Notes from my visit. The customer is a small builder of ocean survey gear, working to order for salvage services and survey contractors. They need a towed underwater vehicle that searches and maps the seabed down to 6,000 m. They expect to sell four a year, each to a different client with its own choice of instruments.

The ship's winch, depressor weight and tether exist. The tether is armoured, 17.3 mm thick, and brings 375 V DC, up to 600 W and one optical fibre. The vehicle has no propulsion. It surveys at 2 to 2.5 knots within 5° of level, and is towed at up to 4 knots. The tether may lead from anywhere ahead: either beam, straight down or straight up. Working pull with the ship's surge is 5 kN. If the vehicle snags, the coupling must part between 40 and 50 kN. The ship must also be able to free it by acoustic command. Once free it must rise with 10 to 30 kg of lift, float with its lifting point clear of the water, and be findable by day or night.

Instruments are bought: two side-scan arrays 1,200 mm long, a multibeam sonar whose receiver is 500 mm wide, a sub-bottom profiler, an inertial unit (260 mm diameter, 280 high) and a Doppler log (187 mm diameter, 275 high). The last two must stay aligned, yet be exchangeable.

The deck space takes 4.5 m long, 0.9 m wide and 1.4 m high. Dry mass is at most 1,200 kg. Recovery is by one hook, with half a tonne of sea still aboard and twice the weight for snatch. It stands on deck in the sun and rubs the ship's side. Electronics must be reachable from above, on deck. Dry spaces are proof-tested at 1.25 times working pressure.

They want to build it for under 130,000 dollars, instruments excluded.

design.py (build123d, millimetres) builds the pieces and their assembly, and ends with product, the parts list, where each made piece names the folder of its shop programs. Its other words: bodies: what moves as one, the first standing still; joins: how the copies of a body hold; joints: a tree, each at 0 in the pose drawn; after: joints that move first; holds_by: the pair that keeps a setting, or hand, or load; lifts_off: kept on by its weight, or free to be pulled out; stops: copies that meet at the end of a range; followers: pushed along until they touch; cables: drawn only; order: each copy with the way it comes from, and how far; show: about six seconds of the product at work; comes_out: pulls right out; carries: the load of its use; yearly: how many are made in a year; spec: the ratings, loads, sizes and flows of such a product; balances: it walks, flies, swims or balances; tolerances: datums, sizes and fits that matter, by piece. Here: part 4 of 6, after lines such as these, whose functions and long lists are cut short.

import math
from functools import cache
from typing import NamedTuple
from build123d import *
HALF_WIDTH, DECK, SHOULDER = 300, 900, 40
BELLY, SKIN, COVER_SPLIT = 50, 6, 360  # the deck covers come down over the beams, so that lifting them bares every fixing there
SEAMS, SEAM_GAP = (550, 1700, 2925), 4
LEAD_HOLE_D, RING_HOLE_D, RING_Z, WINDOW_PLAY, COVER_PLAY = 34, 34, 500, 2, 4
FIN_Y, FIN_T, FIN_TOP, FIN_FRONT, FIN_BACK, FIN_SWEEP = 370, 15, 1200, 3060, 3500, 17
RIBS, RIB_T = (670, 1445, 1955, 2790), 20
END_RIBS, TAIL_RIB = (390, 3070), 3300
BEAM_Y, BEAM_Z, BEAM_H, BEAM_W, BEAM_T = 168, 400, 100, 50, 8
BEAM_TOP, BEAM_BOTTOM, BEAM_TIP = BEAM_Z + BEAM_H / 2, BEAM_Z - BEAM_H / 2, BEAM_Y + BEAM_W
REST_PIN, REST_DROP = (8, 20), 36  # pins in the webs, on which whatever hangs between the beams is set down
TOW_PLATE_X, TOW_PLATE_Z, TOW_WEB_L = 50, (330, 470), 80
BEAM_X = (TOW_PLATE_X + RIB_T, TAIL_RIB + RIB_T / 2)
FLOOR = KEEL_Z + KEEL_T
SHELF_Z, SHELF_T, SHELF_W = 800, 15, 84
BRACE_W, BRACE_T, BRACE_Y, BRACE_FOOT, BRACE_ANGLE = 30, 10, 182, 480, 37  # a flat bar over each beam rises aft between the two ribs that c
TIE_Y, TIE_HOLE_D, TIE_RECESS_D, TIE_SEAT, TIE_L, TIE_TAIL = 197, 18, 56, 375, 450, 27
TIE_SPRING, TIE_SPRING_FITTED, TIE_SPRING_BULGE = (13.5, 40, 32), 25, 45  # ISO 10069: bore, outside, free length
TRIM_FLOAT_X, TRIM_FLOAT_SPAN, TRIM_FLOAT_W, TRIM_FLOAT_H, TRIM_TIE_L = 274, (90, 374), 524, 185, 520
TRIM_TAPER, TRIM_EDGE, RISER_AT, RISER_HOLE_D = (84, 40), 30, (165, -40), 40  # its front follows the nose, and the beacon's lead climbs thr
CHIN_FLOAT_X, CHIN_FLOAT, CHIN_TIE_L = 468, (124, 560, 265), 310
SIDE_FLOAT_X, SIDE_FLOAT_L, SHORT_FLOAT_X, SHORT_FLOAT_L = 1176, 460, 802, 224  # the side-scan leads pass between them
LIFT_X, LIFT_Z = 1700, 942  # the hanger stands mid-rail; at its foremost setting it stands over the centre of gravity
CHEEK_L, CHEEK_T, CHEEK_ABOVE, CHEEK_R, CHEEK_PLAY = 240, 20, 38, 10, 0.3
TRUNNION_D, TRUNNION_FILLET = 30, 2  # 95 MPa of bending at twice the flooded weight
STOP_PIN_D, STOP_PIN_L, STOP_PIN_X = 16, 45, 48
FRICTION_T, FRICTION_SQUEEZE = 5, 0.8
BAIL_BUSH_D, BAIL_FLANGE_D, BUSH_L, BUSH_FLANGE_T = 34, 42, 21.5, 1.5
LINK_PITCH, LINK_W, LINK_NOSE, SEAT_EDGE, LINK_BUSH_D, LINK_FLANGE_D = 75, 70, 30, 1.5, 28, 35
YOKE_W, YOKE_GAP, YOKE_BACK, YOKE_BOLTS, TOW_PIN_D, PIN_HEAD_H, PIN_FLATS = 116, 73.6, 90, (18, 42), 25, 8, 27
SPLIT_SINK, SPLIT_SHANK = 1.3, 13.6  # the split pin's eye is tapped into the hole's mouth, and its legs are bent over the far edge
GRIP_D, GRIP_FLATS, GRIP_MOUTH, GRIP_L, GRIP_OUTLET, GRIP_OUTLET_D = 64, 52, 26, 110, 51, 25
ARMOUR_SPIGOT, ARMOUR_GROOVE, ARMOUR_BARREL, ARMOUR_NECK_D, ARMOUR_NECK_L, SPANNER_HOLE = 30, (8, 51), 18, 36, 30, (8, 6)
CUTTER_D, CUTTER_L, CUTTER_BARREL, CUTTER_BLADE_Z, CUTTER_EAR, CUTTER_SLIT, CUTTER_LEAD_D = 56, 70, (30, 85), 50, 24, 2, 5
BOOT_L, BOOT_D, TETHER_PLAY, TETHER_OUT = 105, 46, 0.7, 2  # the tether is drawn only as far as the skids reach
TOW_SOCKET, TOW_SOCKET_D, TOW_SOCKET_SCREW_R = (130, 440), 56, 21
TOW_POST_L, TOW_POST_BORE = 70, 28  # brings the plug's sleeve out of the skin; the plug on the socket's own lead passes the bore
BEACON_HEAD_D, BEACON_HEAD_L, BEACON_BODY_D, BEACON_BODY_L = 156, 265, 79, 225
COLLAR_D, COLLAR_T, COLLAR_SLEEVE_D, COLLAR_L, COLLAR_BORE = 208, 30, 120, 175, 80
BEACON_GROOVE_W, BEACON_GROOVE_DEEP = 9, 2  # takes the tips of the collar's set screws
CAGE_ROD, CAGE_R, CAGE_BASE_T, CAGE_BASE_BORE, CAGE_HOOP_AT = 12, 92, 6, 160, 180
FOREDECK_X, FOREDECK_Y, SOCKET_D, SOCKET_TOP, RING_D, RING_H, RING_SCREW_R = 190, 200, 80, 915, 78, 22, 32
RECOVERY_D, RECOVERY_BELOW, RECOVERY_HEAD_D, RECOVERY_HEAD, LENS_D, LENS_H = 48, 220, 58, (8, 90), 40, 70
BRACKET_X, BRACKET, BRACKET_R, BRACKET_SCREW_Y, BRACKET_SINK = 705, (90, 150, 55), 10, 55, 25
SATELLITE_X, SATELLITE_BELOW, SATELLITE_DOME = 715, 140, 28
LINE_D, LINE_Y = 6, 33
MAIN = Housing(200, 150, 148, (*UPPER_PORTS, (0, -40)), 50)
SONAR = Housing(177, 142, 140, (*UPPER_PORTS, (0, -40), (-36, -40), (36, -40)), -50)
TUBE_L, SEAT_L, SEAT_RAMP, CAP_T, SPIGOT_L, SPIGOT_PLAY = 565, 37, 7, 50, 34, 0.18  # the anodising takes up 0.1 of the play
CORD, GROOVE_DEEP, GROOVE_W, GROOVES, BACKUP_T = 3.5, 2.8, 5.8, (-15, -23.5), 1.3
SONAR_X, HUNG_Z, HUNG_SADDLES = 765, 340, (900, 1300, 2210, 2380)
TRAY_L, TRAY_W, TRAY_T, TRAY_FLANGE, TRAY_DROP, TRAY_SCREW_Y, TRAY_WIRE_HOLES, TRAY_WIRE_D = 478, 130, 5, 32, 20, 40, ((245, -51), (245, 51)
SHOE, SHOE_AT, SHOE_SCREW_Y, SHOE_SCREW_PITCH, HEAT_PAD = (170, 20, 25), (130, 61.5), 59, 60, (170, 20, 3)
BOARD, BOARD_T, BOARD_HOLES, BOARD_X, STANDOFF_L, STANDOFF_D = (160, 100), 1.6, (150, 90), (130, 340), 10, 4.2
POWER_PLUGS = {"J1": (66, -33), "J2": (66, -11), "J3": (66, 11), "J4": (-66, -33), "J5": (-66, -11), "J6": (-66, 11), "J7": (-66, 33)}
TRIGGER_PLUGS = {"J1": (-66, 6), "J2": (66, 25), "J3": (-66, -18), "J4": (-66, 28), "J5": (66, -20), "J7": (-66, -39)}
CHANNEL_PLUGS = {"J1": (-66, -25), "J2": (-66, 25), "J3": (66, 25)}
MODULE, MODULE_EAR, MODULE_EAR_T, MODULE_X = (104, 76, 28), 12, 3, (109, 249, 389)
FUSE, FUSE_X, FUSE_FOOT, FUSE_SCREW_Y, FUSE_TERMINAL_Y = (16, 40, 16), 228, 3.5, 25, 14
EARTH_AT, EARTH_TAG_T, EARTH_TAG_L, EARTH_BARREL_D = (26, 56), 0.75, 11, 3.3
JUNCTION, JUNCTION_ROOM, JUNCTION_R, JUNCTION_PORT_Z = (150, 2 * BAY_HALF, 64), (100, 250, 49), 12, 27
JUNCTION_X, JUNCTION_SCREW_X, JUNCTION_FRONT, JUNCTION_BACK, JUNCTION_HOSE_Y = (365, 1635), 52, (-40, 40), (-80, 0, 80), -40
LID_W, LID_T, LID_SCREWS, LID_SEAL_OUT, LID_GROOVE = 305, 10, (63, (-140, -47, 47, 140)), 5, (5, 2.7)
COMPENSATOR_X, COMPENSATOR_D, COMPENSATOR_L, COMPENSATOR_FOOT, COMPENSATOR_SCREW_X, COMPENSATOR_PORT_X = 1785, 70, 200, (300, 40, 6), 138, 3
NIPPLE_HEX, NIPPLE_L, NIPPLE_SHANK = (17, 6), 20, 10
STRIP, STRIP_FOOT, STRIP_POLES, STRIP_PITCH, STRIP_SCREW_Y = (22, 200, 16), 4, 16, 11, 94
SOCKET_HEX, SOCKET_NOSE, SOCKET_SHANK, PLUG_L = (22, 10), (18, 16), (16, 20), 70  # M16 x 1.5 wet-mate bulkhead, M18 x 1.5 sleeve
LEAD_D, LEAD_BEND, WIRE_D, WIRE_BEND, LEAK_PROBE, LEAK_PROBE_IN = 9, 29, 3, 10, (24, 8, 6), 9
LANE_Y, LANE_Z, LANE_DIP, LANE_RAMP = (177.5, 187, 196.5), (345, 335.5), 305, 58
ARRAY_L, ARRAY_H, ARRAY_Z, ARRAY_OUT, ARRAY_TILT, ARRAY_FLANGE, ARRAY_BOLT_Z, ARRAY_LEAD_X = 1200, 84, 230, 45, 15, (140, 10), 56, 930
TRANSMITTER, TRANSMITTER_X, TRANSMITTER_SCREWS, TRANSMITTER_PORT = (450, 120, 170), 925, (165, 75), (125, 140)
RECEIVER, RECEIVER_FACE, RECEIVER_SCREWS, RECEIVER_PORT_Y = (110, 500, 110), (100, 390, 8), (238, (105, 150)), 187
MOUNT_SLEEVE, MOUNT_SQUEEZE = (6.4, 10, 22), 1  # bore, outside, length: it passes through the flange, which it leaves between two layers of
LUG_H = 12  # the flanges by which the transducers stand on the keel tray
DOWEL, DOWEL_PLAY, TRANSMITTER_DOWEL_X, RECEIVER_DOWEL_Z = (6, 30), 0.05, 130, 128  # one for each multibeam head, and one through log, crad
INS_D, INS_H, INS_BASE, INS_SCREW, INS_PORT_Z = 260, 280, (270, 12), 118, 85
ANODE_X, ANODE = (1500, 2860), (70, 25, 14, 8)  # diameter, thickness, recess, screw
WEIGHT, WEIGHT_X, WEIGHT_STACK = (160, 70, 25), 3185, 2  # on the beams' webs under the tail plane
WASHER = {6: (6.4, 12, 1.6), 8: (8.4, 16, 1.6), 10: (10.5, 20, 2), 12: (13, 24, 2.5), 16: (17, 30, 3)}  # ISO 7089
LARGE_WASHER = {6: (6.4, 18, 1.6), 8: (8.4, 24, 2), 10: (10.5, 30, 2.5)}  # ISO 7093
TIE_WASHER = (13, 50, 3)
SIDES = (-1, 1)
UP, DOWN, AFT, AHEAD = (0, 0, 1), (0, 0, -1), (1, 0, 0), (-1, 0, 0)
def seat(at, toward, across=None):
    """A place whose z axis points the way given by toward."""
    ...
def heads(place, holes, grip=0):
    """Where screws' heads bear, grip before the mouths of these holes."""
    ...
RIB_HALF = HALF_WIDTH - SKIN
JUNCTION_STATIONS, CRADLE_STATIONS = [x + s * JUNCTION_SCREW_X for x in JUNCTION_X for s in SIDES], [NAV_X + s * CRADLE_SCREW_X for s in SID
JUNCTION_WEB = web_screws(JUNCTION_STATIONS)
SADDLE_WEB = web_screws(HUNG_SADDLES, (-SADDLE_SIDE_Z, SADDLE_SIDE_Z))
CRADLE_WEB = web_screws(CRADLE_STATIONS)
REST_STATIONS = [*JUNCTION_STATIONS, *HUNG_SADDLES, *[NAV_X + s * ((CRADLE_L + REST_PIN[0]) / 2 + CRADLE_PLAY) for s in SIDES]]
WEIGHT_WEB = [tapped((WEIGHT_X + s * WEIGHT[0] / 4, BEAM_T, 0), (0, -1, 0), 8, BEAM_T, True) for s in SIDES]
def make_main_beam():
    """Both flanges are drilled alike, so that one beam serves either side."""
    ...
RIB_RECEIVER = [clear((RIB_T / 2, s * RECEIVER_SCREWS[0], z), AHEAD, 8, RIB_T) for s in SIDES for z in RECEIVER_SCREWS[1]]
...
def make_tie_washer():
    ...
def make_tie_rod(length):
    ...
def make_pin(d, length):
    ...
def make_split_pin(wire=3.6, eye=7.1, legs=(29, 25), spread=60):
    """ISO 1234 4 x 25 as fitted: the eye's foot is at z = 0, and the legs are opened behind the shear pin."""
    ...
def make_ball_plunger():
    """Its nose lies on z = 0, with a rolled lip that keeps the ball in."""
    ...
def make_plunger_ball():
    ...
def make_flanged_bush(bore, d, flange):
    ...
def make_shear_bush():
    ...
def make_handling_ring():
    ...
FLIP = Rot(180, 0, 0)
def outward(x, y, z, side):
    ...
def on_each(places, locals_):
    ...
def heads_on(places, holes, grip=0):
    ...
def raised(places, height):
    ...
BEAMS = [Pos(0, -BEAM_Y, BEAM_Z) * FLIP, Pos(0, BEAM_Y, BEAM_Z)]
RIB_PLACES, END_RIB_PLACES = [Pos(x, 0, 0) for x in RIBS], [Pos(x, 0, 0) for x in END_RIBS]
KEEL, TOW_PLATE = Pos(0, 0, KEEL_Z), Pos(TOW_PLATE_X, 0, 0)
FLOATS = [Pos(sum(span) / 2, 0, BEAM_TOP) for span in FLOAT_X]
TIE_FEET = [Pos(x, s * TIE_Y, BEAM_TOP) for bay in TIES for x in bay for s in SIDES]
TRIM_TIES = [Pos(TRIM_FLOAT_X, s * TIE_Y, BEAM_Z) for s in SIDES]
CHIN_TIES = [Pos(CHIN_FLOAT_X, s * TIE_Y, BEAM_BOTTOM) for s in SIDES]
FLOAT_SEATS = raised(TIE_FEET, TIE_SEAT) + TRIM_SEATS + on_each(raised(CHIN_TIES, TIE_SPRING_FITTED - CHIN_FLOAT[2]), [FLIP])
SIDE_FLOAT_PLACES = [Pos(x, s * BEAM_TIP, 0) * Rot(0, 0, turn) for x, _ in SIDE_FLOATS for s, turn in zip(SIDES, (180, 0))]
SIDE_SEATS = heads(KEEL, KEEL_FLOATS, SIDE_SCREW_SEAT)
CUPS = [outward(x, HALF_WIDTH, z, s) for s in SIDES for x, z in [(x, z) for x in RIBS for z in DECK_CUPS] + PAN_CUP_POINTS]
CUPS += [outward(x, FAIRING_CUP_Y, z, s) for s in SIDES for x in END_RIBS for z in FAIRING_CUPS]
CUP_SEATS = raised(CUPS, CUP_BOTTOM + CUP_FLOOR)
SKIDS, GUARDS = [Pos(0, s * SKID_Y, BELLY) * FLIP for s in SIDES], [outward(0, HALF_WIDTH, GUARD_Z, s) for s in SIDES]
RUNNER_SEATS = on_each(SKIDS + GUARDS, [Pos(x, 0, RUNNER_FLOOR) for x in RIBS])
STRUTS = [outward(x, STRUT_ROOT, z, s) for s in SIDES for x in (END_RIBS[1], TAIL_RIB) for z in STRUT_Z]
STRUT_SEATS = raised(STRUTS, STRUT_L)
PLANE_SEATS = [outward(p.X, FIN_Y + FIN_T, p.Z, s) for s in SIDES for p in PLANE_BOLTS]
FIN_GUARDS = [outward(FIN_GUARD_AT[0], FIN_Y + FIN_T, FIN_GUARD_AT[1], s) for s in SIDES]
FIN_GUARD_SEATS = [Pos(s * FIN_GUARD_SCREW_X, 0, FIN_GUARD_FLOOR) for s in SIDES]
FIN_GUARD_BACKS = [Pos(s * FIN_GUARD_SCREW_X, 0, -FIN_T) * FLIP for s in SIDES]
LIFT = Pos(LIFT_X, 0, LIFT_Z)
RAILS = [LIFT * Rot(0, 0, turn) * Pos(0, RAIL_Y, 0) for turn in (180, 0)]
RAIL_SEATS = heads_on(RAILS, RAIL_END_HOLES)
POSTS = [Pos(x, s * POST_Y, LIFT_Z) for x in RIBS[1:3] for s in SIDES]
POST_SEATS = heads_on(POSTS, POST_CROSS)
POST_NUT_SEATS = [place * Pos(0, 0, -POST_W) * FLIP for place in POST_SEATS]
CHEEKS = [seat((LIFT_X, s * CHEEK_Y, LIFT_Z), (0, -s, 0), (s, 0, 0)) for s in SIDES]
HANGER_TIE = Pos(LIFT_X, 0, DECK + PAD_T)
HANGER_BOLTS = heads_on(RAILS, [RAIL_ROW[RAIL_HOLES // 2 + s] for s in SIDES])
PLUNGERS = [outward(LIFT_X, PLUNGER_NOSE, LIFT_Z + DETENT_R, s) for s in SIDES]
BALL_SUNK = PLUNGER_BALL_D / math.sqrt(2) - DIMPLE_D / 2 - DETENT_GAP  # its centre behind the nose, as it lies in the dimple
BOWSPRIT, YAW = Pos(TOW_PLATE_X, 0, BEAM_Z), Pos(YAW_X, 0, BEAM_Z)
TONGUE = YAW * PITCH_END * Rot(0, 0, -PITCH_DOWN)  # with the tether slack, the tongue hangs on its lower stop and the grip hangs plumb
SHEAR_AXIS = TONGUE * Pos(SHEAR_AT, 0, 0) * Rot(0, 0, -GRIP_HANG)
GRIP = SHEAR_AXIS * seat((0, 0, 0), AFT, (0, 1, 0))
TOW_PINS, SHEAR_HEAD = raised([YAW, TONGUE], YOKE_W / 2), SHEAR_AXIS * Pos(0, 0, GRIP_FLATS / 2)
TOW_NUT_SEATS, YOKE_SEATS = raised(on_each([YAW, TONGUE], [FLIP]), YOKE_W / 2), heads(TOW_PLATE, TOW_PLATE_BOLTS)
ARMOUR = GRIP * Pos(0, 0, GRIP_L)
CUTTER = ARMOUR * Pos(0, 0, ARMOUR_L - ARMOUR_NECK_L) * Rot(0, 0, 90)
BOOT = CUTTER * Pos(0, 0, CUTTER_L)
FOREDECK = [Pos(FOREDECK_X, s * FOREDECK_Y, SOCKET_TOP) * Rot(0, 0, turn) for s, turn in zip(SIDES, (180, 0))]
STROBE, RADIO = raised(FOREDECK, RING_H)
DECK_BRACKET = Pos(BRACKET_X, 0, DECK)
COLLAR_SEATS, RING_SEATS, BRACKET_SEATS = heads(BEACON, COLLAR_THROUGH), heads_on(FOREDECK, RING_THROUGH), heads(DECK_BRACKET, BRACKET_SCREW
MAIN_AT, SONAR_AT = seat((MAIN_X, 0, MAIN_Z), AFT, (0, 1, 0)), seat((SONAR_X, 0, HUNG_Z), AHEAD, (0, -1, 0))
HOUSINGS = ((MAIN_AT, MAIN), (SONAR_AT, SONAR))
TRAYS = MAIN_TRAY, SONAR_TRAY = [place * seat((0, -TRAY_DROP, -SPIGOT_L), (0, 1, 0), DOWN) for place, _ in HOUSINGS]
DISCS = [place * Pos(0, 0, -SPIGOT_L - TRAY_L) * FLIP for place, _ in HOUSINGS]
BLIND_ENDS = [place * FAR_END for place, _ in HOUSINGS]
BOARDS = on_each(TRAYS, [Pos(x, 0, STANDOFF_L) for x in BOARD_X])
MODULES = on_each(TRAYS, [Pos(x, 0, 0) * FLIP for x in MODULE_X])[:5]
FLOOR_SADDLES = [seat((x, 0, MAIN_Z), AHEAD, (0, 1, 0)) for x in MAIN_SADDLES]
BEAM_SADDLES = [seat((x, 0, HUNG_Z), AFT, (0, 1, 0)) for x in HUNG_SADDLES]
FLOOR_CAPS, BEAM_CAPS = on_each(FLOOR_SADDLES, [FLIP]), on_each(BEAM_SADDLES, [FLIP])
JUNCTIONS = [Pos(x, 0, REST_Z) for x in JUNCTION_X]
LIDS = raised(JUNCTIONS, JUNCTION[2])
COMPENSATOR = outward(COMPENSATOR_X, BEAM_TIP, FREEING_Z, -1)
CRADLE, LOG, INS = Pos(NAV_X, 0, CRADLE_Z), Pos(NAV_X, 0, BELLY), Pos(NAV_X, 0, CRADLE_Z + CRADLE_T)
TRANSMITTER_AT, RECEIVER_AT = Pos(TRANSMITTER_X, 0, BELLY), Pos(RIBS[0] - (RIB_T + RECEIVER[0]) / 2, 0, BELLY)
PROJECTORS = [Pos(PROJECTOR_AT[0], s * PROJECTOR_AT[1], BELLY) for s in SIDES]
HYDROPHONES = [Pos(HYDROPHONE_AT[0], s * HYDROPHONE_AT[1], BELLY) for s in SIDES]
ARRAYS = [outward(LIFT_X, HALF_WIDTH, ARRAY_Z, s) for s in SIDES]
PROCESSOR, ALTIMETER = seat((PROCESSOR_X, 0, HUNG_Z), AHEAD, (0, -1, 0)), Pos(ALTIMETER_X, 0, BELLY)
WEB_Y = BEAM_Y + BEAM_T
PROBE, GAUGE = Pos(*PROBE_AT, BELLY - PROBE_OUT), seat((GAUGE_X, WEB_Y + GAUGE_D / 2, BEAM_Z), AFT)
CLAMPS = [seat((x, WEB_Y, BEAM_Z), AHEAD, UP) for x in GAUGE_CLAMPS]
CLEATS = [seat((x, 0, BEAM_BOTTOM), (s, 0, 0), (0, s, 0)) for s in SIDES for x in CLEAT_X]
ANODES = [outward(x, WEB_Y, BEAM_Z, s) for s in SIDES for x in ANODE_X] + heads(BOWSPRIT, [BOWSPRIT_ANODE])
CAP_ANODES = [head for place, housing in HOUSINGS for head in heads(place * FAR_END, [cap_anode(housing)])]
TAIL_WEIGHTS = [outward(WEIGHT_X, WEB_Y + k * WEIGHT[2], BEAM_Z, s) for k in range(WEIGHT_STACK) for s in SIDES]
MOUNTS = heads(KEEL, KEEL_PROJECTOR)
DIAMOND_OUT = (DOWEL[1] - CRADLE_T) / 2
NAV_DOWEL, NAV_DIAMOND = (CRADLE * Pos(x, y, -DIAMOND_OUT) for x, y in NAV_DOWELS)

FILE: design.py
DOWELS = [  # flush with the far face of keel tray and rib, and midway through the cradle
    KEEL * Pos(*KEEL_DOWELS[0].at[:2], 0), RIB_PLACES[0] * seat(RIB_DOWELS[0].at, AHEAD) * Pos(0, 0, -RIB_T), NAV_DOWEL,
]
DIAMOND_PINS = [  # their lands lie across the line to the dowel
    KEEL * seat(KEEL_DOWELS[1].at, UP, Vector(UP).cross(Vector(TRANSMITTER_DOWELS[1]))) * Pos(0, 0, DIAMOND_OUT - DOWEL[1]),
    RIB_PLACES[0] * seat(RIB_DOWELS[1].at, AHEAD, UP) * Pos(0, 0, DIAMOND_OUT - DOWEL[1]), NAV_DIAMOND,
]

MAIN_PORTS, SONAR_PORTS = ([place * Pos(x, y, CAP_T) for x, y in housing.ports] for place, housing in HOUSINGS)
FORE_PORTS, AFT_PORTS = (heads(box, JUNCTION_PORTS) for box in JUNCTIONS)
TOW_PORT = seat((TOW_PLATE_X - TOW_POST_L, *TOW_SOCKET), AHEAD, (0, 1, 0))
HOSE_PORTS, OIL_PORTS = heads_on(JUNCTIONS, [JUNCTION_HOSE]), on_each([COMPENSATOR], COMPENSATOR_PORTS)
PROCESSOR_AT = on_each([PROCESSOR], PROCESSOR_SOCKETS)
PROJECTOR_PORTS, HYDROPHONE_PORTS, ARRAY_PORTS = on_each(PROJECTORS, [PROJECTOR_SOCKET]), on_each(HYDROPHONES, [HYDROPHONE_SOCKET]), on_each(ARRAYS, [ARRAY_PORT])
SENSOR_PORTS = {
    "transmitter": TRANSMITTER_AT * TRANSMITTER_SOCKET, "receiver": RECEIVER_AT * RECEIVER_SOCKET, "log": LOG * LOG_SOCKET, "inertial": INS * INS_SOCKET,
    "altimeter": ALTIMETER * ALTIMETER_SOCKET, "probe": PROBE * PROBE_SOCKET, "gauge": GAUGE * GAUGE_SOCKET,
}
BEACON_PORT = BEACON * BEACON_SOCKET
FIBRE_PORTS = [MAIN_PORTS[0], *FORE_PORTS[1:3]]  # the tether's supply and fibre pass these
BULKHEADS = [port for port in (*MAIN_PORTS, *SONAR_PORTS, *FORE_PORTS, *AFT_PORTS) if port not in FIBRE_PORTS]
EARTH = MAIN_TRAY * Pos(*TRAY_EARTH.at) * Rot(0, 0, -90)


def seal_places(place, lift):
    return [place * end * Pos(0, 0, z - GROOVE_W + lift) for end in (Location(), FAR_END) for z in GROOVES]


def set_screw_place(mouth, wall, length):
    """A set screw whose tip bears on the work, wall behind the mouth of its hole."""
    return mouth * Pos(0, 0, length - wall)


PLACES = {
    "Keel tray": [KEEL], "Rib": RIB_PLACES, "Main beam": BEAMS, "End rib": END_RIB_PLACES, "Tail rib": [Pos(TAIL_RIB, 0, 0)],
    "Tow web": [Pos(BEAM_X[0], 0, BEAM_Z)], "Tow plate": [TOW_PLATE], "Stem": [Location()],
    "Beacon shelf": [Pos(FOREDECK_X, s * FOREDECK_Y, SHELF_Z) for s in SIDES],
    "Lift brace": [seat((RIBS[1] + RIB_T / 2, s * BRACE_Y, BRACE_FOOT), (0, -1, 0), AFT) * Rot(0, 0, BRACE_ANGLE) for s in SIDES],

    "End float": [FLOATS[0], FLOATS[4]], "Fore float": [FLOATS[1]], "Middle float": [FLOATS[2]], "Aft float": [FLOATS[3]],
    "Trim float": [Pos(TRIM_FLOAT_X, 0, BEAM_TOP), Pos(TRIM_FLOAT_X, 0, BEAM_BOTTOM) * FLIP],
    "Chin float": [Pos(CHIN_FLOAT_X, 0, BEAM_BOTTOM) * FLIP],
    "Tie rod": raised(TIE_FEET, TIE_L - TIE_TAIL), "Trim rod": raised(TRIM_TIES, TRIM_TIE_L / 2), "Chin rod": raised(CHIN_TIES, TIE_TAIL - 2),
    "Tie spring": FLOAT_SEATS, "Float washer": raised(FLOAT_SEATS, TIE_SPRING_FITTED), "Float nut": raised(FLOAT_SEATS, TIE_SPRING_FITTED + TIE_WASHER[2]),
    "Beam nut": on_each(raised(TIE_FEET, -BEAM_T), [FLIP]) + raised(CHIN_TIES, BEAM_T),
    "Side float": SIDE_FLOAT_PLACES[:-2], "Short side float": SIDE_FLOAT_PLACES[-2:], "Side washer": SIDE_SEATS, "Side screw": raised(SIDE_SEATS, LARGE_WASHER[8][2]),

    "Nose fairing": [Location()], "Tail fairing": [Location()],
    "Fore deck cover": [Pos(0, 0, DECK) * FLIP], "Aft deck cover": [Pos(0, 0, DECK) * FLIP],
    "Fore belly pan": [Pos(0, 0, BELLY)], "Aft belly pan": [Pos(0, 0, BELLY)],
    "Screw cup": CUPS, "Cover washer": CUP_SEATS, "Cover screw": raised(CUP_SEATS, WASHER[8][2]),
    "Skid": SKIDS, "Array guard": GUARDS, "Runner washer": RUNNER_SEATS, "Runner screw": raised(RUNNER_SEATS, WASHER[10][2]),
    "Handling ring": [outward(x, RIB_HALF, RING_Z, s) for s in SIDES for x in RIBS[::3]],

    "Fin": [Pos(0, s * (FIN_Y + FIN_T / 2), 0) * Rot(90, 0, 0) for s in SIDES], "Tail plane": [PLANE],
    "Barrel nut": [PLANE * Pos(x, y, 0) for x, y in BARRELS], "Plane washer": PLANE_SEATS, "Plane screw": raised(PLANE_SEATS, WASHER[8][2]),
    "Fin strut": STRUTS, "Fin washer": STRUT_SEATS, "Fin screw": raised(STRUT_SEATS, LARGE_WASHER[10][2]),
    "Fin guard": FIN_GUARDS, "Guard washer": on_each(FIN_GUARDS, FIN_GUARD_SEATS + FIN_GUARD_BACKS),
    "Guard screw": raised(on_each(FIN_GUARDS, FIN_GUARD_SEATS), WASHER[10][2]), "Guard nut": raised(on_each(FIN_GUARDS, FIN_GUARD_BACKS), WASHER[10][2]),

    "Lift post": POSTS, "Post washer": POST_SEATS + POST_NUT_SEATS, "Post bolt": raised(POST_SEATS, WASHER[10][2]), "Post nut": raised(POST_NUT_SEATS, WASHER[10][2]),
    "Rail pad": raised(RAILS, DECK - LIFT_Z), "Lift rail": RAILS, "Rail washer": RAIL_SEATS, "Rail bolt": raised(RAIL_SEATS, WASHER[16][2]),
    "Hanger cheek": CHEEKS, "Hanger tie": [HANGER_TIE], "Hanger tie screw": heads(HANGER_TIE, TIE_BAR_HOLES), "Hanger bolt": HANGER_BOLTS,
    "Bail bush": raised(CHEEKS, CHEEK_T), "Friction washer": raised(CHEEKS, CHEEK_T + BUSH_FLANGE_T - FRICTION_SQUEEZE / 2), "Stop pin": on_each(CHEEKS, [Pos(*STOP_PIN_AT)]),
    "Cross bar": [LIFT * Rot(90, 0, 0)], "Lift lug": [seat(LIFT.position, AFT, (0, 1, 0))], "Ball plunger": PLUNGERS, "Plunger ball": raised(PLUNGERS, -BALL_SUNK),

    "Bowsprit": [BOWSPRIT], "Fixed yoke": [YAW], "Plate washer": YOKE_SEATS, "Yoke screw": raised(YOKE_SEATS, WASHER[16][2]), "Tow link": [YAW],
    "Link bush": raised(on_each([YAW, TONGUE], [Location(), FLIP]), LINK_W / 2), "Tongue yoke": [TONGUE], "Shear bush": [SHEAR_AXIS],
    "Yoke pin": TOW_PINS, "Yoke washer": TOW_NUT_SEATS, "Yoke nut": raised(TOW_NUT_SEATS, WASHER[16][2]),
    "Cable grip": [GRIP], "Armour socket": [ARMOUR], "Socket resin": [ARMOUR], "Cable cutter": [CUTTER], "Cutter screw": heads(CUTTER, [CUTTER_CLEAR]), "Bend restrictor": [BOOT],
    "Grip set screw": [set_screw_place(mouth, (GRIP_D - ARMOUR_GROOVE[1]) / 2, 6) for mouth in heads(GRIP, [GRIP_SET])],
    "Shear pin": [SHEAR_HEAD], "Shear washer": [SHEAR_HEAD * FLIP * Pos(0, 0, GRIP_FLATS)], "Split pin": [SHEAR_HEAD * seat(SPLIT_HOLE.at, (0, 1, 0), AFT) * Pos(0, 0, -SPLIT_SINK)],

    "Beacon collar": [BEACON], "Collar washer": COLLAR_SEATS, "Collar screw": raised(COLLAR_SEATS, WASHER[8][2]), "Positioning beacon": [BEACON],
    "Collar set screw": [set_screw_place(mouth, (COLLAR_D - BEACON_BODY_D) / 2 + BEACON_GROOVE_DEEP, SET_SCREW_L) for mouth in heads(BEACON, COLLAR_SET_ACCESS)],
    "Cage base": [BEACON], "Inner arch": [BEACON * Rot(0, 0, 135)], "Outer arch": [BEACON * Rot(0, 0, 45)], "Cage hoop": [BEACON * Pos(0, 0, CAGE_HOOP_AT)],
    "Cage screw": heads(BEACON, COLLAR_CAGE, CAGE_BASE_T),
    "Beacon socket": FOREDECK, "Beacon ring": FOREDECK, "Ring washer": RING_SEATS, "Ring screw": raised(RING_SEATS, WASHER[6][2]),
    "Strobe": [STROBE], "Strobe lens": [STROBE * Pos(0, 0, RECOVERY_HEAD[1])], "Radio beacon": [RADIO],
    "Deck bracket": [DECK_BRACKET], "Bracket washer": BRACKET_SEATS, "Bracket screw": raised(BRACKET_SEATS, WASHER[6][2]),
    "Satellite beacon": [Pos(SATELLITE_X, 0, DECK + BRACKET[2])],
    "Beacon set screw": [set_screw_place(mouth, (RING_D - RECOVERY_D) / 2, 10) for mouth in heads_on(FOREDECK, [RING_SET])]
    + [set_screw_place(heads(DECK_BRACKET, [BRACKET_SET])[0], (BRACKET[0] - RECOVERY_D) / 2 - BRACKET_BORE_X, 10)],

    "Main tube": [MAIN_AT], "Main socket cap": [MAIN_AT], "Main blind cap": [MAIN_AT * FAR_END], "Main guide disc": DISCS[:1],
    "Sonar tube": [SONAR_AT], "Sonar socket cap": [SONAR_AT], "Sonar blind cap": [SONAR_AT * FAR_END], "Sonar guide disc": DISCS[1:],
    "Main O-ring": seal_places(MAIN_AT, (GROOVE_W + BACKUP_T) / 2), "Main backup ring": seal_places(MAIN_AT, 0),
    "Sonar O-ring": seal_places(SONAR_AT, (GROOVE_W + BACKUP_T) / 2), "Sonar backup ring": seal_places(SONAR_AT, 0),

    "End cap screw": [place * end * Pos(x, y, CAP_T) for place, housing in HOUSINGS for end in (Location(), FAR_END) for x, y in cap_screws(housing)],
    "Relief valve": raised(BLIND_ENDS, CAP_T),
    "Heat shoe": [MAIN_TRAY * Pos(SHOE_AT[0], s * SHOE_AT[1], TRAY_T) * Rot(0, 0, turn) for s, turn in zip(SIDES, (180, 0))], "Shoe screw": heads(MAIN_TRAY, TRAY_SHOES),
    "Heat pad": [MAIN_TRAY * outward(SHOE_AT[0], SHOE_AT[1] + SHOE[1] / 2, TRAY_DROP, s) for s in SIDES],
    "Electronics tray": TRAYS, "Grommet": on_each(TRAYS, [Pos(x, y, 0) for x, y in TRAY_WIRE_HOLES]), "Tray screw": heads_on(TRAYS, TRAY_CAP), "Disc screw": heads_on(DISCS, DISC_HOLES),
    "Standoff": on_each(TRAYS, [Pos(*hole.at) for hole in TRAY_STANDOFFS]), "Board screw": on_each(BOARDS, [Pos(x, y, BOARD_T) for x, y in BOARD_SCREWS]),
    "Power board": BOARDS[:1], "Trigger board": BOARDS[1:2], "Channel board": BOARDS[2:],
    "DC converter": MODULES[:1], "Fibre multiplexer": MODULES[1:2], "Network switch": MODULES[2:3], "Profiler amplifier": MODULES[3:4], "Sonar processor": MODULES[4:],
    "Leak probe": [disc * seat((0, disc_probe(housing).at[1], 0), DOWN, AFT) for disc, housing in zip(DISCS, (MAIN, SONAR))],
    "Probe screw": [head for disc, housing in zip(DISCS, (MAIN, SONAR)) for head in heads(disc, [disc_probe(housing)], LEAK_PROBE[2])],
    "Module screw": on_each(MODULES, [Pos(s * MODULE_SCREW_X, 0, MODULE_EAR_T) for s in SIDES]),
    "Fuse holder": [MAIN_TRAY * Pos(FUSE_X, 0, TRAY_T)], "Fuse screw": heads(MAIN_TRAY, TRAY_FUSE, FUSE_FOOT), "Earth tag": [EARTH], "Earth screw": raised([EARTH], EARTH_TAG_T),
    "Floor saddle": FLOOR_SADDLES, "Floor saddle cap": FLOOR_CAPS, "Beam saddle": BEAM_SADDLES, "Beam saddle cap": BEAM_CAPS,
    "Saddle screw": heads_on(FLOOR_CAPS, saddle_cap_holes(MAIN)) + heads_on(BEAM_CAPS, saddle_cap_holes(SONAR)),
    "Saddle foot screw": heads(KEEL, KEEL_SADDLE), "Web screw": heads(BEAMS[1], JUNCTION_WEB) + heads_on(BEAMS, SADDLE_WEB), "Cradle screw": heads_on(BEAMS, CRADLE_WEB),
    "Slide screw": heads_on(JUNCTIONS, JUNCTION_SLIDING),
    "Web shim": [seat((x, s * BEAM_Y, BEAM_Z), (0, -s, 0), (s, 0, 0)) for s in SIDES for x in (*JUNCTION_STATIONS * (s > 0), *HUNG_SADDLES, *CRADLE_STATIONS)],
    "Rest pin": [seat((x, s * WEB_Y, BEAM_Z - REST_DROP), (0, -s, 0)) for s in SIDES for x in REST_STATIONS], "Dowel": DOWELS,

    "Junction box": JUNCTIONS, "Lid O-ring": raised(LIDS, -LID_GROOVE[1] / 2), "Junction lid": LIDS, "Vent plug": heads_on(JUNCTIONS, JUNCTION_FILL) + heads_on(LIDS, LID_BLEED),
    "Lid screw": on_each(LIDS, [Pos(x, y, LID_T) for x, y in LID_POINTS]),
    "Hose nipple": HOSE_PORTS, "Oil compensator": [COMPENSATOR], "Compensator screw": heads(KEEL, KEEL_COMPENSATOR, COMPENSATOR_FOOT[2]),
    "Terminal strip": raised(JUNCTIONS, JUNCTION_FLOOR), "Strip screw": heads_on(JUNCTIONS, JUNCTION_STRIP, STRIP_FOOT),
    "Bulkhead socket": BULKHEADS, "Hybrid socket": FIBRE_PORTS, "Hybrid plug": FIBRE_PORTS,
    "Socket post": [TOW_PORT], "Tow socket": [TOW_PORT], "Socket screw": heads(TOW_PORT, TOW_POST_HOLES, SOCKET_HEX[1]),
    "Lead plug": [*BULKHEADS, *PROCESSOR_AT, *PROJECTOR_PORTS, *HYDROPHONE_PORTS, *SENSOR_PORTS.values()],
    "Array plug": ARRAY_PORTS, "Beacon plug": [BEACON_PORT], "Tether plug": [TOW_PORT],
    "Cable cleat": CLEATS, "Cleat screw": heads_on(CLEATS, CLEAT_HOLE),

    "Port array": ARRAYS[:1], "Starboard array": ARRAYS[1:], "Array screw": on_each(ARRAYS, [Pos(x, y, ARRAY_FLANGE[1]) for x, y in ARRAY_BOLTS]),
    "Multibeam transmitter": [TRANSMITTER_AT], "Multibeam receiver": [RECEIVER_AT], "Receiver screw": heads(RIB_PLACES[0], RIB_RECEIVER), "Multibeam processor": [PROCESSOR],
    "Projector mount": [place * Pos(0, 0, SILL) * Rot(0, 0, turn) for place, turn in zip(PROJECTORS, (180, 0))], "Profiler projector": PROJECTORS,
    "Mount sleeve": MOUNTS, "Mount bush": raised(MOUNTS, PROJECTOR_SEAT - SILL + LUG_H), "Mount washer": raised(MOUNTS, MOUNT_SLEEVE[2]),
    "Projector screw": raised(MOUNTS, MOUNT_SLEEVE[2] + LARGE_WASHER[6][2]), "Hydrophone array": HYDROPHONES,
    "Transducer screw": heads(KEEL, KEEL_TRANSMITTER + KEEL_HYDROPHONE, LUG_H),
    "Navigation cradle": [CRADLE], "Diamond pin": DIAMOND_PINS, "Doppler log": [LOG], "Inertial unit": [INS],
    "Navigation screw": heads(CRADLE, CRADLE_LOG, LUG_H) + heads(CRADLE, CRADLE_INS, INS_BASE[1]),
    "Altimeter": [ALTIMETER], "Altimeter screw": heads(KEEL, KEEL_ALTIMETER, LUG_H),
    "Sound velocity probe": [PROBE], "Velocity probe screw": heads(KEEL, KEEL_PROBE, LUG_H),
    "Depth gauge": [GAUGE], "Gauge clamp": CLAMPS, "Clamp screw": heads_on(CLAMPS, CLAMP_HOLES),
    "Anode": ANODES + CAP_ANODES, "Anode screw": raised(ANODES + CAP_ANODES, ANODE[1] - ANODE[2]),
    "Trim weight": TAIL_WEIGHTS + [Pos(x, y, FLOOR) for x, y in KEEL_WEIGHTS],
    "Weight screw": heads_on(BEAMS, WEIGHT_WEB, WEIGHT_STACK * WEIGHT[2]), "Keel weight screw": heads(KEEL, KEEL_WEIGHT_HOLES, WEIGHT[2]),
}
SCREWS = {  # ISO 4762, stainless A4: thread and length
    "Cover screw": (8, 25), "Runner screw": (10, 55), "Fin screw": (10, 140), "Guard screw": (10, 40), "Yoke screw": (16, 200), "Collar screw": (8, 160), "Cage screw": (6, 20),
    "Ring screw": (6, 150), "Bracket screw": (6, 50), "End cap screw": (6, 65), "Tray screw": (5, 12), "Disc screw": (5, 16), "Board screw": (3, 8),
    "Module screw": (4, 8), "Fuse screw": (4, 8), "Earth screw": (4, 6), "Saddle foot screw": (10, 30), "Web screw": (8, 30), "Cradle screw": (8, 20), "Lid screw": (6, 25),
    "Strip screw": (4, 12), "Array screw": (10, 35), "Receiver screw": (8, 35), "Projector screw": (6, 35), "Transducer screw": (8, 20),
    "Navigation screw": (8, 20), "Altimeter screw": (6, 20), "Anode screw": (8, 20), "Probe screw": (3, 16), "Velocity probe screw": (6, 20),
    "Side screw": (8, 60), "Cutter screw": (6, 25), "Shoe screw": (4, 16), "Compensator screw": (6, 16), "Socket screw": (6, 100),
}
WASHER_SCREWS = {"Saddle screw": (10, 50), "Cleat screw": (6, 40), "Clamp screw": (6, 70), "Weight screw": (8, 60), "Keel weight screw": (8, 35)}  # with captive washers: they are fitted overhead or deep in the frame
BOLTS = {"Post bolt": (10, 80), "Rail bolt": (16, 40), "Hanger bolt": (16, 40)}
NUTS = {"Float nut": 12, "Beam nut": 12, "Post nut": 10, "Yoke nut": 16, "Guard nut": 10}
WASHERS = {
    "Cover washer": 8, "Runner washer": 10, "Plane washer": 8, "Post washer": 10, "Rail washer": 16, "Yoke washer": 16, "Shear washer": 16,
    "Plate washer": 16, "Collar washer": 8, "Ring washer": 6, "Bracket washer": 6, "Guard washer": 10,
}
LARGE_WASHERS = {"Side washer": 8, "Mount washer": 6, "Fin washer": 10}
SET_SCREWS = {"Collar set screw": (8, SET_SCREW_L), "Beacon set screw": (5, 10), "Grip set screw": (5, 6)}
PLANE_SCREW, HANGER_TIE_SCREW = (8, 60), (6, 20)

# ================================================================ leads and wires
def rounded_run(points, radius, body="frame"):
    """A cable's points and directions along straight runs that are joined by bends."""
    points = [Vector(p) for p in points]
    ways = [(b - a).normalized() for a, b in zip(points, points[1:])]
    run = [(points[0], ways[0])]
    for corner, before, after in zip(points[1:], ways, ways[1:]):
        back = radius * math.tan(math.radians(before.get_angle(after)) / 2)
        run += [(corner - before * back, before), (corner + after * back, after)]
    run.append((points[-1], ways[-1]))
    return [[body, list(p), list(way)] for k, (p, way) in enumerate(run) if not k or (p - run[k - 1][0]).length > 0.4]


def link(first, last, *between):
    return [*first, *between, *last[::-1]]


NEAR, FAR = LEAD_BEND + 2, 2 * LEAD_BEND + 4


def at_plug(port, straight=NEAR, length=PLUG_L):
    """A lead's end at its plug, and its first corner."""
    return [(port * Pos(0, 0, length + z)).position for z in (0, straight)]


def along_beam(first, last, side, column, row):
    """From plug to plug through the cleats under a beam, with a ramp at each end."""
    start, end, y = Vector(first[-1]).X, Vector(last[-1]).X, side * LANE_Y[column]
    ramp = math.copysign(LANE_RAMP, end - start)
    run = link(first, last, (start, y, LANE_DIP), (start + ramp, y, LANE_Z[row]), (end - ramp, y, LANE_Z[row]), (end, y, LANE_DIP))
    return [p for k, p in enumerate(run) if not k or (Vector(p) - Vector(run[k - 1])).length > 1]


def array_lead(side, port):
    first, last = at_plug(port), at_plug(ARRAY_PORTS[side > 0], LIFT_X - ARRAY_L / 2 - PLUG_L - ARRAY_LEAD_X)
    return link(first, last, (first[1].X, side * BEAM_Y, ARRAY_Z), (ARRAY_LEAD_X, side * BEAM_Y, ARRAY_Z))


def projector_lead(side, port):
    """Over the multibeam receiver, and down beside the transmitter."""
    first, last = at_plug(port), at_plug(PROJECTOR_PORTS[side > 0])[0]
    return link(first, [last], (first[1].X, last.Y, BELLY + RECEIVER[2] + NEAR), (TRANSMITTER_X, last.Y, last.Z))


def gauge_lead(port):
    """Under a beam, round the tip of its flange, and along the inside of the channel."""
    first, outer, low = at_plug(port, 70), RIB_HALF - NEAR, LANE_DIP - 15
    return link(first, at_plug(SENSOR_PORTS["gauge"], FAR), *[(first[1].X, y, z) for y, z in ((BEAM_Y - 2 * LEAD_D, low), (outer, low), (outer, BEAM_Z))])


RISER_TOP = 685  # the beacon's lead climbs through the trim float and runs back over it
LEADS = [
    link(at_plug(FORE_PORTS[1], 42), [(TOW_PORT * Pos(0, 0, -SOCKET_SHANK[1])).position], (RISER_AT[0] - 10, *TOW_SOCKET)),
    link(at_plug(FORE_PORTS[0], 55), at_plug(BEACON_PORT, NEAR), (*RISER_AT, RISER_TOP), (TRIM_FLOAT_X, -4 * NEAR, RISER_TOP)),
    along_beam(at_plug(FORE_PORTS[2]), at_plug(MAIN_PORTS[0], 40), -1, 0, 0),
    along_beam(at_plug(FORE_PORTS[4]), at_plug(MAIN_PORTS[3], 40), 1, 1, 0),
    along_beam(at_plug(FORE_PORTS[3], 82), at_plug(SENSOR_PORTS["probe"]), -1, 2, 1),
    along_beam(at_plug(AFT_PORTS[0]), at_plug(MAIN_PORTS[1], FAR), -1, 1, 1),
    gauge_lead(AFT_PORTS[1]),
    along_beam(at_plug(SONAR_PORTS[4], FAR), at_plug(MAIN_PORTS[2], FAR), 1, 0, 1),
    along_beam(at_plug(PROCESSOR_AT[1], FAR), at_plug(MAIN_PORTS[4], 52), -1, 2, 1),
    along_beam(at_plug(PROCESSOR_AT[2]), at_plug(SENSOR_PORTS["transmitter"], LANE_Y[0] - TRANSMITTER[1] / 2 - PLUG_L), -1, 0, 1),
    along_beam(at_plug(PROCESSOR_AT[0]), at_plug(SENSOR_PORTS["receiver"])[:1], 1, 1, 1),
    along_beam(at_plug(AFT_PORTS[2]), at_plug(SENSOR_PORTS["inertial"]), -1, 2, 0),
    along_beam(at_plug(AFT_PORTS[3], FAR), at_plug(SENSOR_PORTS["log"]), 1, 2, 1),
    along_beam(at_plug(AFT_PORTS[4]), at_plug(SENSOR_PORTS["altimeter"], FAR), 1, 2, 0),
    along_beam(at_plug(SONAR_PORTS[2], 80), at_plug(HYDROPHONE_PORTS[0]), -1, 1, 0),
    along_beam(at_plug(SONAR_PORTS[1], 80), at_plug(HYDROPHONE_PORTS[1]), 1, 0, 0),
    array_lead(-1, SONAR_PORTS[3]), array_lead(1, SONAR_PORTS[0]), projector_lead(-1, SONAR_PORTS[6]), projector_lead(1, SONAR_PORTS[5]),
]
HOSE_DIP = (1760, -150, 285)  # the aft box's hose passes under the port beam
OIL_HOSES = [
    along_beam(at_plug(HOSE_PORTS[0], 96, NIPPLE_L), at_plug(OIL_PORTS[0], NEAR, NIPPLE_L), -1, 2, 0),
    link(at_plug(HOSE_PORTS[1], NEAR, NIPPLE_L), at_plug(OIL_PORTS[1], 3 * NEAR, NIPPLE_L), HOSE_DIP),
]

# Wires in a housing are laid out on its tray, whose y is the cap's -x.
LOW, MID, HIGH, UNDER, POLE = 36, 45, 56, -MODULE[2] / 2, 2.54
POWER, TRIGGER, FORE_CHANNEL, AFT_CHANNEL = (0, POWER_PLUGS), (1, TRIGGER_PLUGS), (0, CHANNEL_PLUGS), (1, CHANNEL_PLUGS)


def at_socket(housing, port, offset=0, straight=14, drop=0):
    x, y = housing.ports[port]
    return [(z, offset - x, y + TRAY_DROP - drop) for z in (SOCKET_SHANK[1] - CAP_T - SPIGOT_L, straight)]


def at_terminal(board, name, height=MID, offset=0):
    x, y = board[1][name]
    return [(BOARD_X[board[0]] + x, y + offset, z) for z in (STANDOFF_L + BOARD_T, height)]


def at_module(module, end, side, out=50, offset=0):
    return [(MODULE_X[module] + end * MODULE[0] / 4 + offset, side * y, UNDER) for y in (MODULE[1] / 2 - 2, out)]


def at_fuse(side, height):
    return [(FUSE_X, side * FUSE_TERMINAL_Y, z) for z in (TRAY_T + FUSE[2], height)]


def down_hole(hole, dx=0, dy=0, height=MID):
    x, y = TRAY_WIRE_HOLES[hole]
    return [(x + dx, y + dy, z) for z in (height, UNDER)]


def at_probe(housing, straight=30):
    return [(TRAY_L - x, 0, TRAY_DROP - disc_probe(housing).at[1]) for x in (LEAK_PROBE[2], straight)]


def beside_modules(side, *stations):
    return [(x, side * 56, UNDER) for x in stations]


MAIN_POWER = [
    link(at_socket(MAIN, 0, -2), at_fuse(-1, HIGH)),
    link(at_fuse(1, LOW), at_module(0, 1, 1), *down_hole(1, -4, 0, LOW)),
    link(at_terminal(POWER, "J1", LOW, -POLE), at_module(0, 1, -1), *down_hole(0, -4, 0, LOW)),
    link(at_terminal(POWER, "J2"), at_module(1, -1, -1, 52), *down_hole(0, 0, -4)),
    link(at_terminal(POWER, "J3"), at_terminal(TRIGGER, "J1")),
    link(at_module(1, 1, 1, 48, 4), at_module(2, -1, 1, 48, -4)),
    link(at_terminal(POWER, "J4"), at_socket(MAIN, 3, 2)),
    link(at_terminal(POWER, "J5"), at_socket(MAIN, 2, 2)),
    link(at_terminal(POWER, "J6"), at_socket(MAIN, 1, -2)),
    link(at_terminal(POWER, "J7", LOW), at_socket(MAIN, 4, 2, TRAY_WIRE_HOLES[3][0]), down_hole(3, 0, 2, LOW)[0]),
]
MAIN_RETURN = [
    link(at_socket(MAIN, 0, drop=-3), at_module(0, 1, 1, 47, 6), *down_hole(1, 0, -4, HIGH)),
    link(at_terminal(POWER, "J1", LOW, POLE), at_module(0, 1, -1, 47, 6), *down_hole(0, 0, 4, LOW)),
]
EARTH_LEAD = [(EARTH_AT[0], EARTH_AT[1] - EARTH_TAG_L - y, z) for y, z in ((0, TRAY_T + 2), (12, TRAY_T + 2), (12, MID - 3))]
EARTH_WIRE = [link(at_socket(MAIN, 0, drop=3), EARTH_LEAD)]
MAIN_DATA = [
    link(at_socket(MAIN, 0, 2), at_module(1, -1, 1, 52), *down_hole(1, 0, 4)),
    link(at_module(1, 1, 1, 53, -4), at_module(2, -1, 1, 53, 4)),
    link(at_terminal(TRIGGER, "J2"), at_module(2, 1, 1), *down_hole(2)),
    link(at_terminal(TRIGGER, "J3", HIGH, -4), at_socket(MAIN, 3, -2)),
    link(at_terminal(TRIGGER, "J3", HIGH, 4), at_socket(MAIN, 2, -2)),
    link(at_terminal(TRIGGER, "J4", HIGH), at_socket(MAIN, 1, 2)),
    link(at_socket(MAIN, 2, 0), at_module(2, -1, -1, 46), *down_hole(0, 4, 2, HIGH)),
    link(at_socket(MAIN, 4, -2), at_module(2, 1, -1, 56), *beside_modules(-1, 30)),
    link(at_socket(MAIN, 3, drop=-3), at_module(2, -1, -1, 50, 6), *down_hole(0, 4, -2, HIGH)),
    link(at_socket(MAIN, 1, drop=-3), at_module(2, -1, 1, 58), *down_hole(1, 4, 0, HIGH)),
    link(at_terminal(TRIGGER, "J7", HIGH), at_socket(MAIN, 4, -2, TRAY_WIRE_HOLES[3][0], -3), down_hole(3, 0, -2, HIGH)[0]),
    link(at_terminal(TRIGGER, "J5", LOW), at_probe(MAIN), *down_hole(2, 3, -4, LOW)),
]
SONAR_POWER = [
    link(at_socket(SONAR, 4, -2), at_module(0, 1, -1, 56, -4), *beside_modules(-1, 30)),
    link(at_module(0, 1, -1, 48, 4), at_module(1, -1, -1, 48, -4)),
    link(at_terminal(FORE_CHANNEL, "J1", LOW), at_socket(SONAR, 4, 0, TRAY_WIRE_HOLES[3][0]), down_hole(3, 0, 0, LOW)[0]),
    link(at_terminal(AFT_CHANNEL, "J1", LOW), at_module(1, 1, -1), *down_hole(0, 3, 0, LOW)),
    link(at_socket(SONAR, 5), at_module(0, -1, 1), (40, 48, UNDER)),
    link(at_socket(SONAR, 6), at_module(0, -1, -1), (40, -48, UNDER)),
]
SONAR_DATA = [
    link(at_socket(SONAR, 4, 2), at_module(1, -1, 1, 56, -5), *beside_modules(1, 30)),
    link(at_socket(SONAR, 0), at_terminal(FORE_CHANNEL, "J2")),
    link(at_socket(SONAR, 3), at_terminal(AFT_CHANNEL, "J2", HIGH)),
    link(at_socket(SONAR, 1), at_module(1, -1, 1, 48, -2), *down_hole(1, -2)),
    link(at_socket(SONAR, 2), at_module(1, -1, -1, 48), *down_hole(0)),
    link(at_terminal(FORE_CHANNEL, "J3", LOW), at_module(1, 1, 1, 48, -2), *down_hole(1, 3, 0, LOW)),
    link(at_terminal(AFT_CHANNEL, "J3", LOW), at_module(1, 1, 1, 48, 4), *down_hole(2, 0, 0, LOW)),
    link(at_socket(SONAR, 4, drop=3), at_probe(SONAR, TRAY_L - 40)),
]
JUNCTION_WIRES = [
    [(x * reach, y, z) for reach, z in ((JUNCTION[0] / 2 - SOCKET_SHANK[1], JUNCTION_PORT_Z), (40, JUNCTION_PORT_Z), (24, 25), (STRIP[0] / 2, 25))]
    for x, row in ((-1, JUNCTION_FRONT), (1, JUNCTION_BACK)) for y in row
]


def wires(place, runs, colour):
    return [{"d": WIRE_D, "finish": f"{colour} plastic", "through": rounded_run([(place * Pos(p)).position for p in run], WIRE_BEND)} for run in runs]


def on_body(body, place, point, way):
    return [body, list((place * Pos(point)).position), list((place * seat(point, way)).z_axis.direction)]


def recovery_line(side):
    """Half of the line: from its hitch on a leg of the cage over the foredeck and through the bracket, behind which the halves meet."""
    leg = CAGE_R * math.sqrt(0.5)
    corners_ = [(BEACON * Pos(side * leg, y, z)).position for y, z in ((-leg - CAGE_ROD / 2, 30), (-COLLAR_D / 2 - LINE_D, 10))]
    corners_ += [(FOREDECK_X + 70, side * (LINE_Y + 10), DECK - LINE_D), (SEAMS[0], side * LINE_Y, DECK + LINE_D - 2)]
    return [*corners_, *[(BRACKET_X + x, side * LINE_Y, DECK + LINE_D + 2) for x in (-BRACKET[0] / 2 - 30, BRACKET[0] / 2 + 4 * LINE_D)]]


TETHER = [on_body("grip", ARMOUR, (0, 0, -ARMOUR_SPIGOT), UP), on_body("grip", BOOT, (0, 0, BOOT_L + TETHER_OUT), UP)]
PIGTAIL_BIGHT = (-230, 210, 195)  # its slack hangs beside the joint, for the whole swing of all three axes
PIGTAIL = [
    on_body("grip", ARMOUR, (0, 0, -ARMOUR_SPIGOT), DOWN), *[on_body("grip", GRIP, (0, y, GRIP_OUTLET), (0, 1, 0)) for y in (LEAD_BEND, GRIP_D / 2 + 6)],
    on_body("frame", Location(), PIGTAIL_BIGHT, AFT),
    on_body("frame", TOW_PORT, (0, 0, PLUG_L + 15), DOWN), on_body("frame", TOW_PORT, (0, 0, PLUG_L), DOWN),
]
CUTTER_LEAD_OUT, CUTTER_LEAD_BEND = CUTTER_BARREL[0] / 2 - CUTTER_BARREL[1], 4 * CUTTER_LEAD_D

CUTTER_LEAD = rounded_run([
    (CUTTER * Pos(CUTTER_LEAD_OUT, 0, CUTTER_BLADE_Z - CUTTER_BARREL[0] / 2)).position,
    *[(GRIP * Pos(0, y, z)).position for y, z in ((CUTTER_LEAD_OUT, GRIP_OUTLET), (0, GRIP_OUTLET), (0, GRIP_L - ARMOUR_SPIGOT))],
], CUTTER_LEAD_BEND, "grip")

if __name__ == "__main__":
    assembly = Compound(children=[
        *[place * make_keel_tray() for place in PLACES["Keel tray"]],  # Keel tray
        *[place * make_rib() for place in PLACES["Rib"]],  # Rib
        *[place * make_main_beam() for place in PLACES["Main beam"]],  # Main beam
        *[place * make_end_rib() for place in PLACES["End rib"]],  # End rib
        *[place * make_tail_rib() for place in PLACES["Tail rib"]],  # Tail rib
        *[place * make_tow_web() for place in PLACES["Tow web"]],  # Tow web
        *[place * make_tow_plate() for place in PLACES["Tow plate"]],  # Tow plate
        *[place * make_stem() for place in PLACES["Stem"]],  # Stem
        *[place * make_beacon_shelf() for place in PLACES["Beacon shelf"]],  # Beacon shelf
        *[place * make_lift_brace() for place in PLACES["Lift brace"]],  # Lift brace
        *[place * make_end_float() for place in PLACES["End float"]],  # End float
        *[place * make_fore_float() for place in PLACES["Fore float"]],  # Fore float
        *[place * make_middle_float() for place in PLACES["Middle float"]],  # Middle float
        *[place * make_aft_float() for place in PLACES["Aft float"]],  # Aft float
        *[place * make_trim_float() for place in PLACES["Trim float"]],  # Trim float
        *[place * make_chin_float() for place in PLACES["Chin float"]],  # Chin float
        *[place * make_tie_rod(TIE_L) for place in PLACES["Tie rod"]],  # Tie rod
        *[place * make_tie_rod(TRIM_TIE_L) for place in PLACES["Trim rod"]],  # Trim rod
        *[place * make_tie_rod(CHIN_TIE_L) for place in PLACES["Chin rod"]],  # Chin rod
        *[place * make_tie_spring() for place in PLACES["Tie spring"]],  # Tie spring
        *[place * make_tie_washer() for place in PLACES["Float washer"]],  # Float washer
        *[place * make_lock_nut(NUTS["Float nut"]) for place in PLACES["Float nut"]],  # Float nut
        *[place * make_lock_nut(NUTS["Beam nut"]) for place in PLACES["Beam nut"]],  # Beam nut
        *[place * make_side_float(SIDE_FLOAT_L) for place in PLACES["Side float"]],  # Side float
        *[place * make_side_float(SHORT_FLOAT_L) for place in PLACES["Short side float"]],  # Short side float
        *[place * make_large_washer(LARGE_WASHERS["Side washer"]) for place in PLACES["Side washer"]],  # Side washer
        *[place * make_cap_screw(*SCREWS["Side screw"]) for place in PLACES["Side screw"]],  # Side screw
        *[place * make_nose_fairing() for place in PLACES["Nose fairing"]],  # Nose fairing
        *[place * make_tail_fairing() for place in PLACES["Tail fairing"]],  # Tail fairing
        *[place * make_fore_deck_cover() for place in PLACES["Fore deck cover"]],  # Fore deck cover
        *[place * make_aft_deck_cover() for place in PLACES["Aft deck cover"]],  # Aft deck cover
        *[place * make_fore_belly_pan() for place in PLACES["Fore belly pan"]],  # Fore belly pan
        *[place * make_aft_belly_pan() for place in PLACES["Aft belly pan"]],  # Aft belly pan
        *[place * make_screw_cup() for place in PLACES["Screw cup"]],  # Screw cup
        *[place * make_washer(WASHERS["Cover washer"]) for place in PLACES["Cover washer"]],  # Cover washer
        *[place * make_cap_screw(*SCREWS["Cover screw"]) for place in PLACES["Cover screw"]],  # Cover screw
        *[place * make_skid() for place in PLACES["Skid"]],  # Skid
        *[place * make_array_guard() for place in PLACES["Array guard"]],  # Array guard
        *[place * make_washer(WASHERS["Runner washer"]) for place in PLACES["Runner washer"]],  # Runner washer
        *[place * make_cap_screw(*SCREWS["Runner screw"]) for place in PLACES["Runner screw"]],  # Runner screw
        *[place * make_handling_ring() for place in PLACES["Handling ring"]],  # Handling ring
        *[place * make_fin() for place in PLACES["Fin"]],  # Fin
        *[place * make_tail_plane() for place in PLACES["Tail plane"]],  # Tail plane
        *[place * make_barrel_nut() for place in PLACES["Barrel nut"]],  # Barrel nut
        *[place * make_washer(WASHERS["Plane washer"]) for place in PLACES["Plane washer"]],  # Plane washer
        *[place * make_button_screw(*PLANE_SCREW) for place in PLACES["Plane screw"]],  # Plane screw
        *[place * make_fin_strut() for place in PLACES["Fin strut"]],  # Fin strut
        *[place * make_large_washer(LARGE_WASHERS["Fin washer"]) for place in PLACES["Fin washer"]],  # Fin washer
        *[place * make_cap_screw(*SCREWS["Fin screw"]) for place in PLACES["Fin screw"]],  # Fin screw
        *[place * make_fin_guard() for place in PLACES["Fin guard"]],  # Fin guard
        *[place * make_washer(WASHERS["Guard washer"]) for place in PLACES["Guard washer"]],  # Guard washer
        *[place * make_cap_screw(*SCREWS["Guard screw"]) for place in PLACES["Guard screw"]],  # Guard screw
        *[place * make_lock_nut(NUTS["Guard nut"]) for place in PLACES["Guard nut"]],  # Guard nut
        *[place * make_lift_post() for place in PLACES["Lift post"]],  # Lift post
        *[place * make_washer(WASHERS["Post washer"]) for place in PLACES["Post washer"]],  # Post washer
        *[place * make_hexagon_bolt(*BOLTS["Post bolt"]) for place in PLACES["Post bolt"]],  # Post bolt
        *[place * make_lock_nut(NUTS["Post nut"]) for place in PLACES["Post nut"]],  # Post nut
        *[place * make_rail_pad() for place in PLACES["Rail pad"]],  # Rail pad
        *[place * make_lift_rail() for place in PLACES["Lift rail"]],  # Lift rail
        *[place * make_washer(WASHERS["Rail washer"]) for place in PLACES["Rail washer"]],  # Rail washer
        *[place * make_hexagon_bolt(*BOLTS["Rail bolt"]) for place in PLACES["Rail bolt"]],  # Rail bolt
        *[place * make_hanger_cheek() for place in PLACES["Hanger cheek"]],  # Hanger cheek
        *[place * make_hanger_tie() for place in PLACES["Hanger tie"]],  # Hanger tie
        *[place * make_countersunk_screw(*HANGER_TIE_SCREW) for place in PLACES["Hanger tie screw"]],  # Hanger tie screw
        *[place * make_hexagon_bolt(*BOLTS["Hanger bolt"]) for place in PLACES["Hanger bolt"]],  # Hanger bolt
        *[place * make_flanged_bush(TRUNNION_D, BAIL_BUSH_D, BAIL_FLANGE_D) for place in PLACES["Bail bush"]],  # Bail bush
        *[place * make_friction_washer() for place in PLACES["Friction washer"]],  # Friction washer
        *[place * make_pin(STOP_PIN_D, STOP_PIN_L) for place in PLACES["Stop pin"]],  # Stop pin
        *[place * make_cross_bar() for place in PLACES["Cross bar"]],  # Cross bar
        *[place * make_lift_lug() for place in PLACES["Lift lug"]],  # Lift lug
        *[place * make_ball_plunger() for place in PLACES["Ball plunger"]],  # Ball plunger
        *[place * make_plunger_ball() for place in PLACES["Plunger ball"]],  # Plunger ball
        *[place * make_bowsprit() for place in PLACES["Bowsprit"]],  # Bowsprit
        *[place * make_fixed_yoke() for place in PLACES["Fixed yoke"]],  # Fixed yoke
        *[place * make_washer(WASHERS["Plate washer"]) for place in PLACES["Plate washer"]],  # Plate washer
        *[place * make_cap_screw(*SCREWS["Yoke screw"]) for place in PLACES["Yoke screw"]],  # Yoke screw
        *[place * make_tow_link() for place in PLACES["Tow link"]],  # Tow link
        *[place * make_flanged_bush(TOW_PIN_D, LINK_BUSH_D, LINK_FLANGE_D) for place in PLACES["Link bush"]],  # Link bush
        *[place * make_tongue_yoke() for place in PLACES["Tongue yoke"]],  # Tongue yoke
        *[place * make_shear_bush() for place in PLACES["Shear bush"]],  # Shear bush
        *[place * make_yoke_pin() for place in PLACES["Yoke pin"]],  # Yoke pin
        *[place * make_washer(WASHERS["Yoke washer"]) for place in PLACES["Yoke washer"]],  # Yoke washer
        *[place * make_lock_nut(NUTS["Yoke nut"]) for place in PLACES["Yoke nut"]],  # Yoke nut
        *[place * make_cable_grip() for place in PLACES["Cable grip"]],  # Cable grip
        *[place * make_armour_socket() for place in PLACES["Armour socket"]],  # Armour socket
        *[place * make_socket_resin() for place in PLACES["Socket resin"]],  # Socket resin
        *[place * make_set_screw(*SET_SCREWS["Grip set screw"]) for place in PLACES["Grip set screw"]],  # Grip set screw
        *[place * make_cable_cutter() for place in PLACES["Cable cutter"]],  # Cable cutter
        *[place * make_cap_screw(*SCREWS["Cutter screw"]) for place in PLACES["Cutter screw"]],  # Cutter screw
        *[place * make_bend_restrictor() for place in PLACES["Bend restrictor"]],  # Bend restrictor
        *[place * make_shear_pin() for place in PLACES["Shear pin"]],  # Shear pin
        *[place * make_washer(WASHERS["Shear washer"]) for place in PLACES["Shear washer"]],  # Shear washer
        *[place * make_split_pin() for place in PLACES["Split pin"]],  # Split pin
        *[place * make_beacon_collar() for place in PLACES["Beacon collar"]],  # Beacon collar
        *[place * make_washer(WASHERS["Collar washer"]) for place in PLACES["Collar washer"]],  # Collar washer
        *[place * make_cap_screw(*SCREWS["Collar screw"]) for place in PLACES["Collar screw"]],  # Collar screw
        *[place * make_positioning_beacon() for place in PLACES["Positioning beacon"]],  # Positioning beacon
        *[place * make_set_screw(*SET_SCREWS["Collar set screw"]) for place in PLACES["Collar set screw"]],  # Collar set screw
        *[place * make_cage_base() for place in PLACES["Cage base"]],  # Cage base
        *[place * make_inner_arch() for place in PLACES["Inner arch"]],  # Inner arch
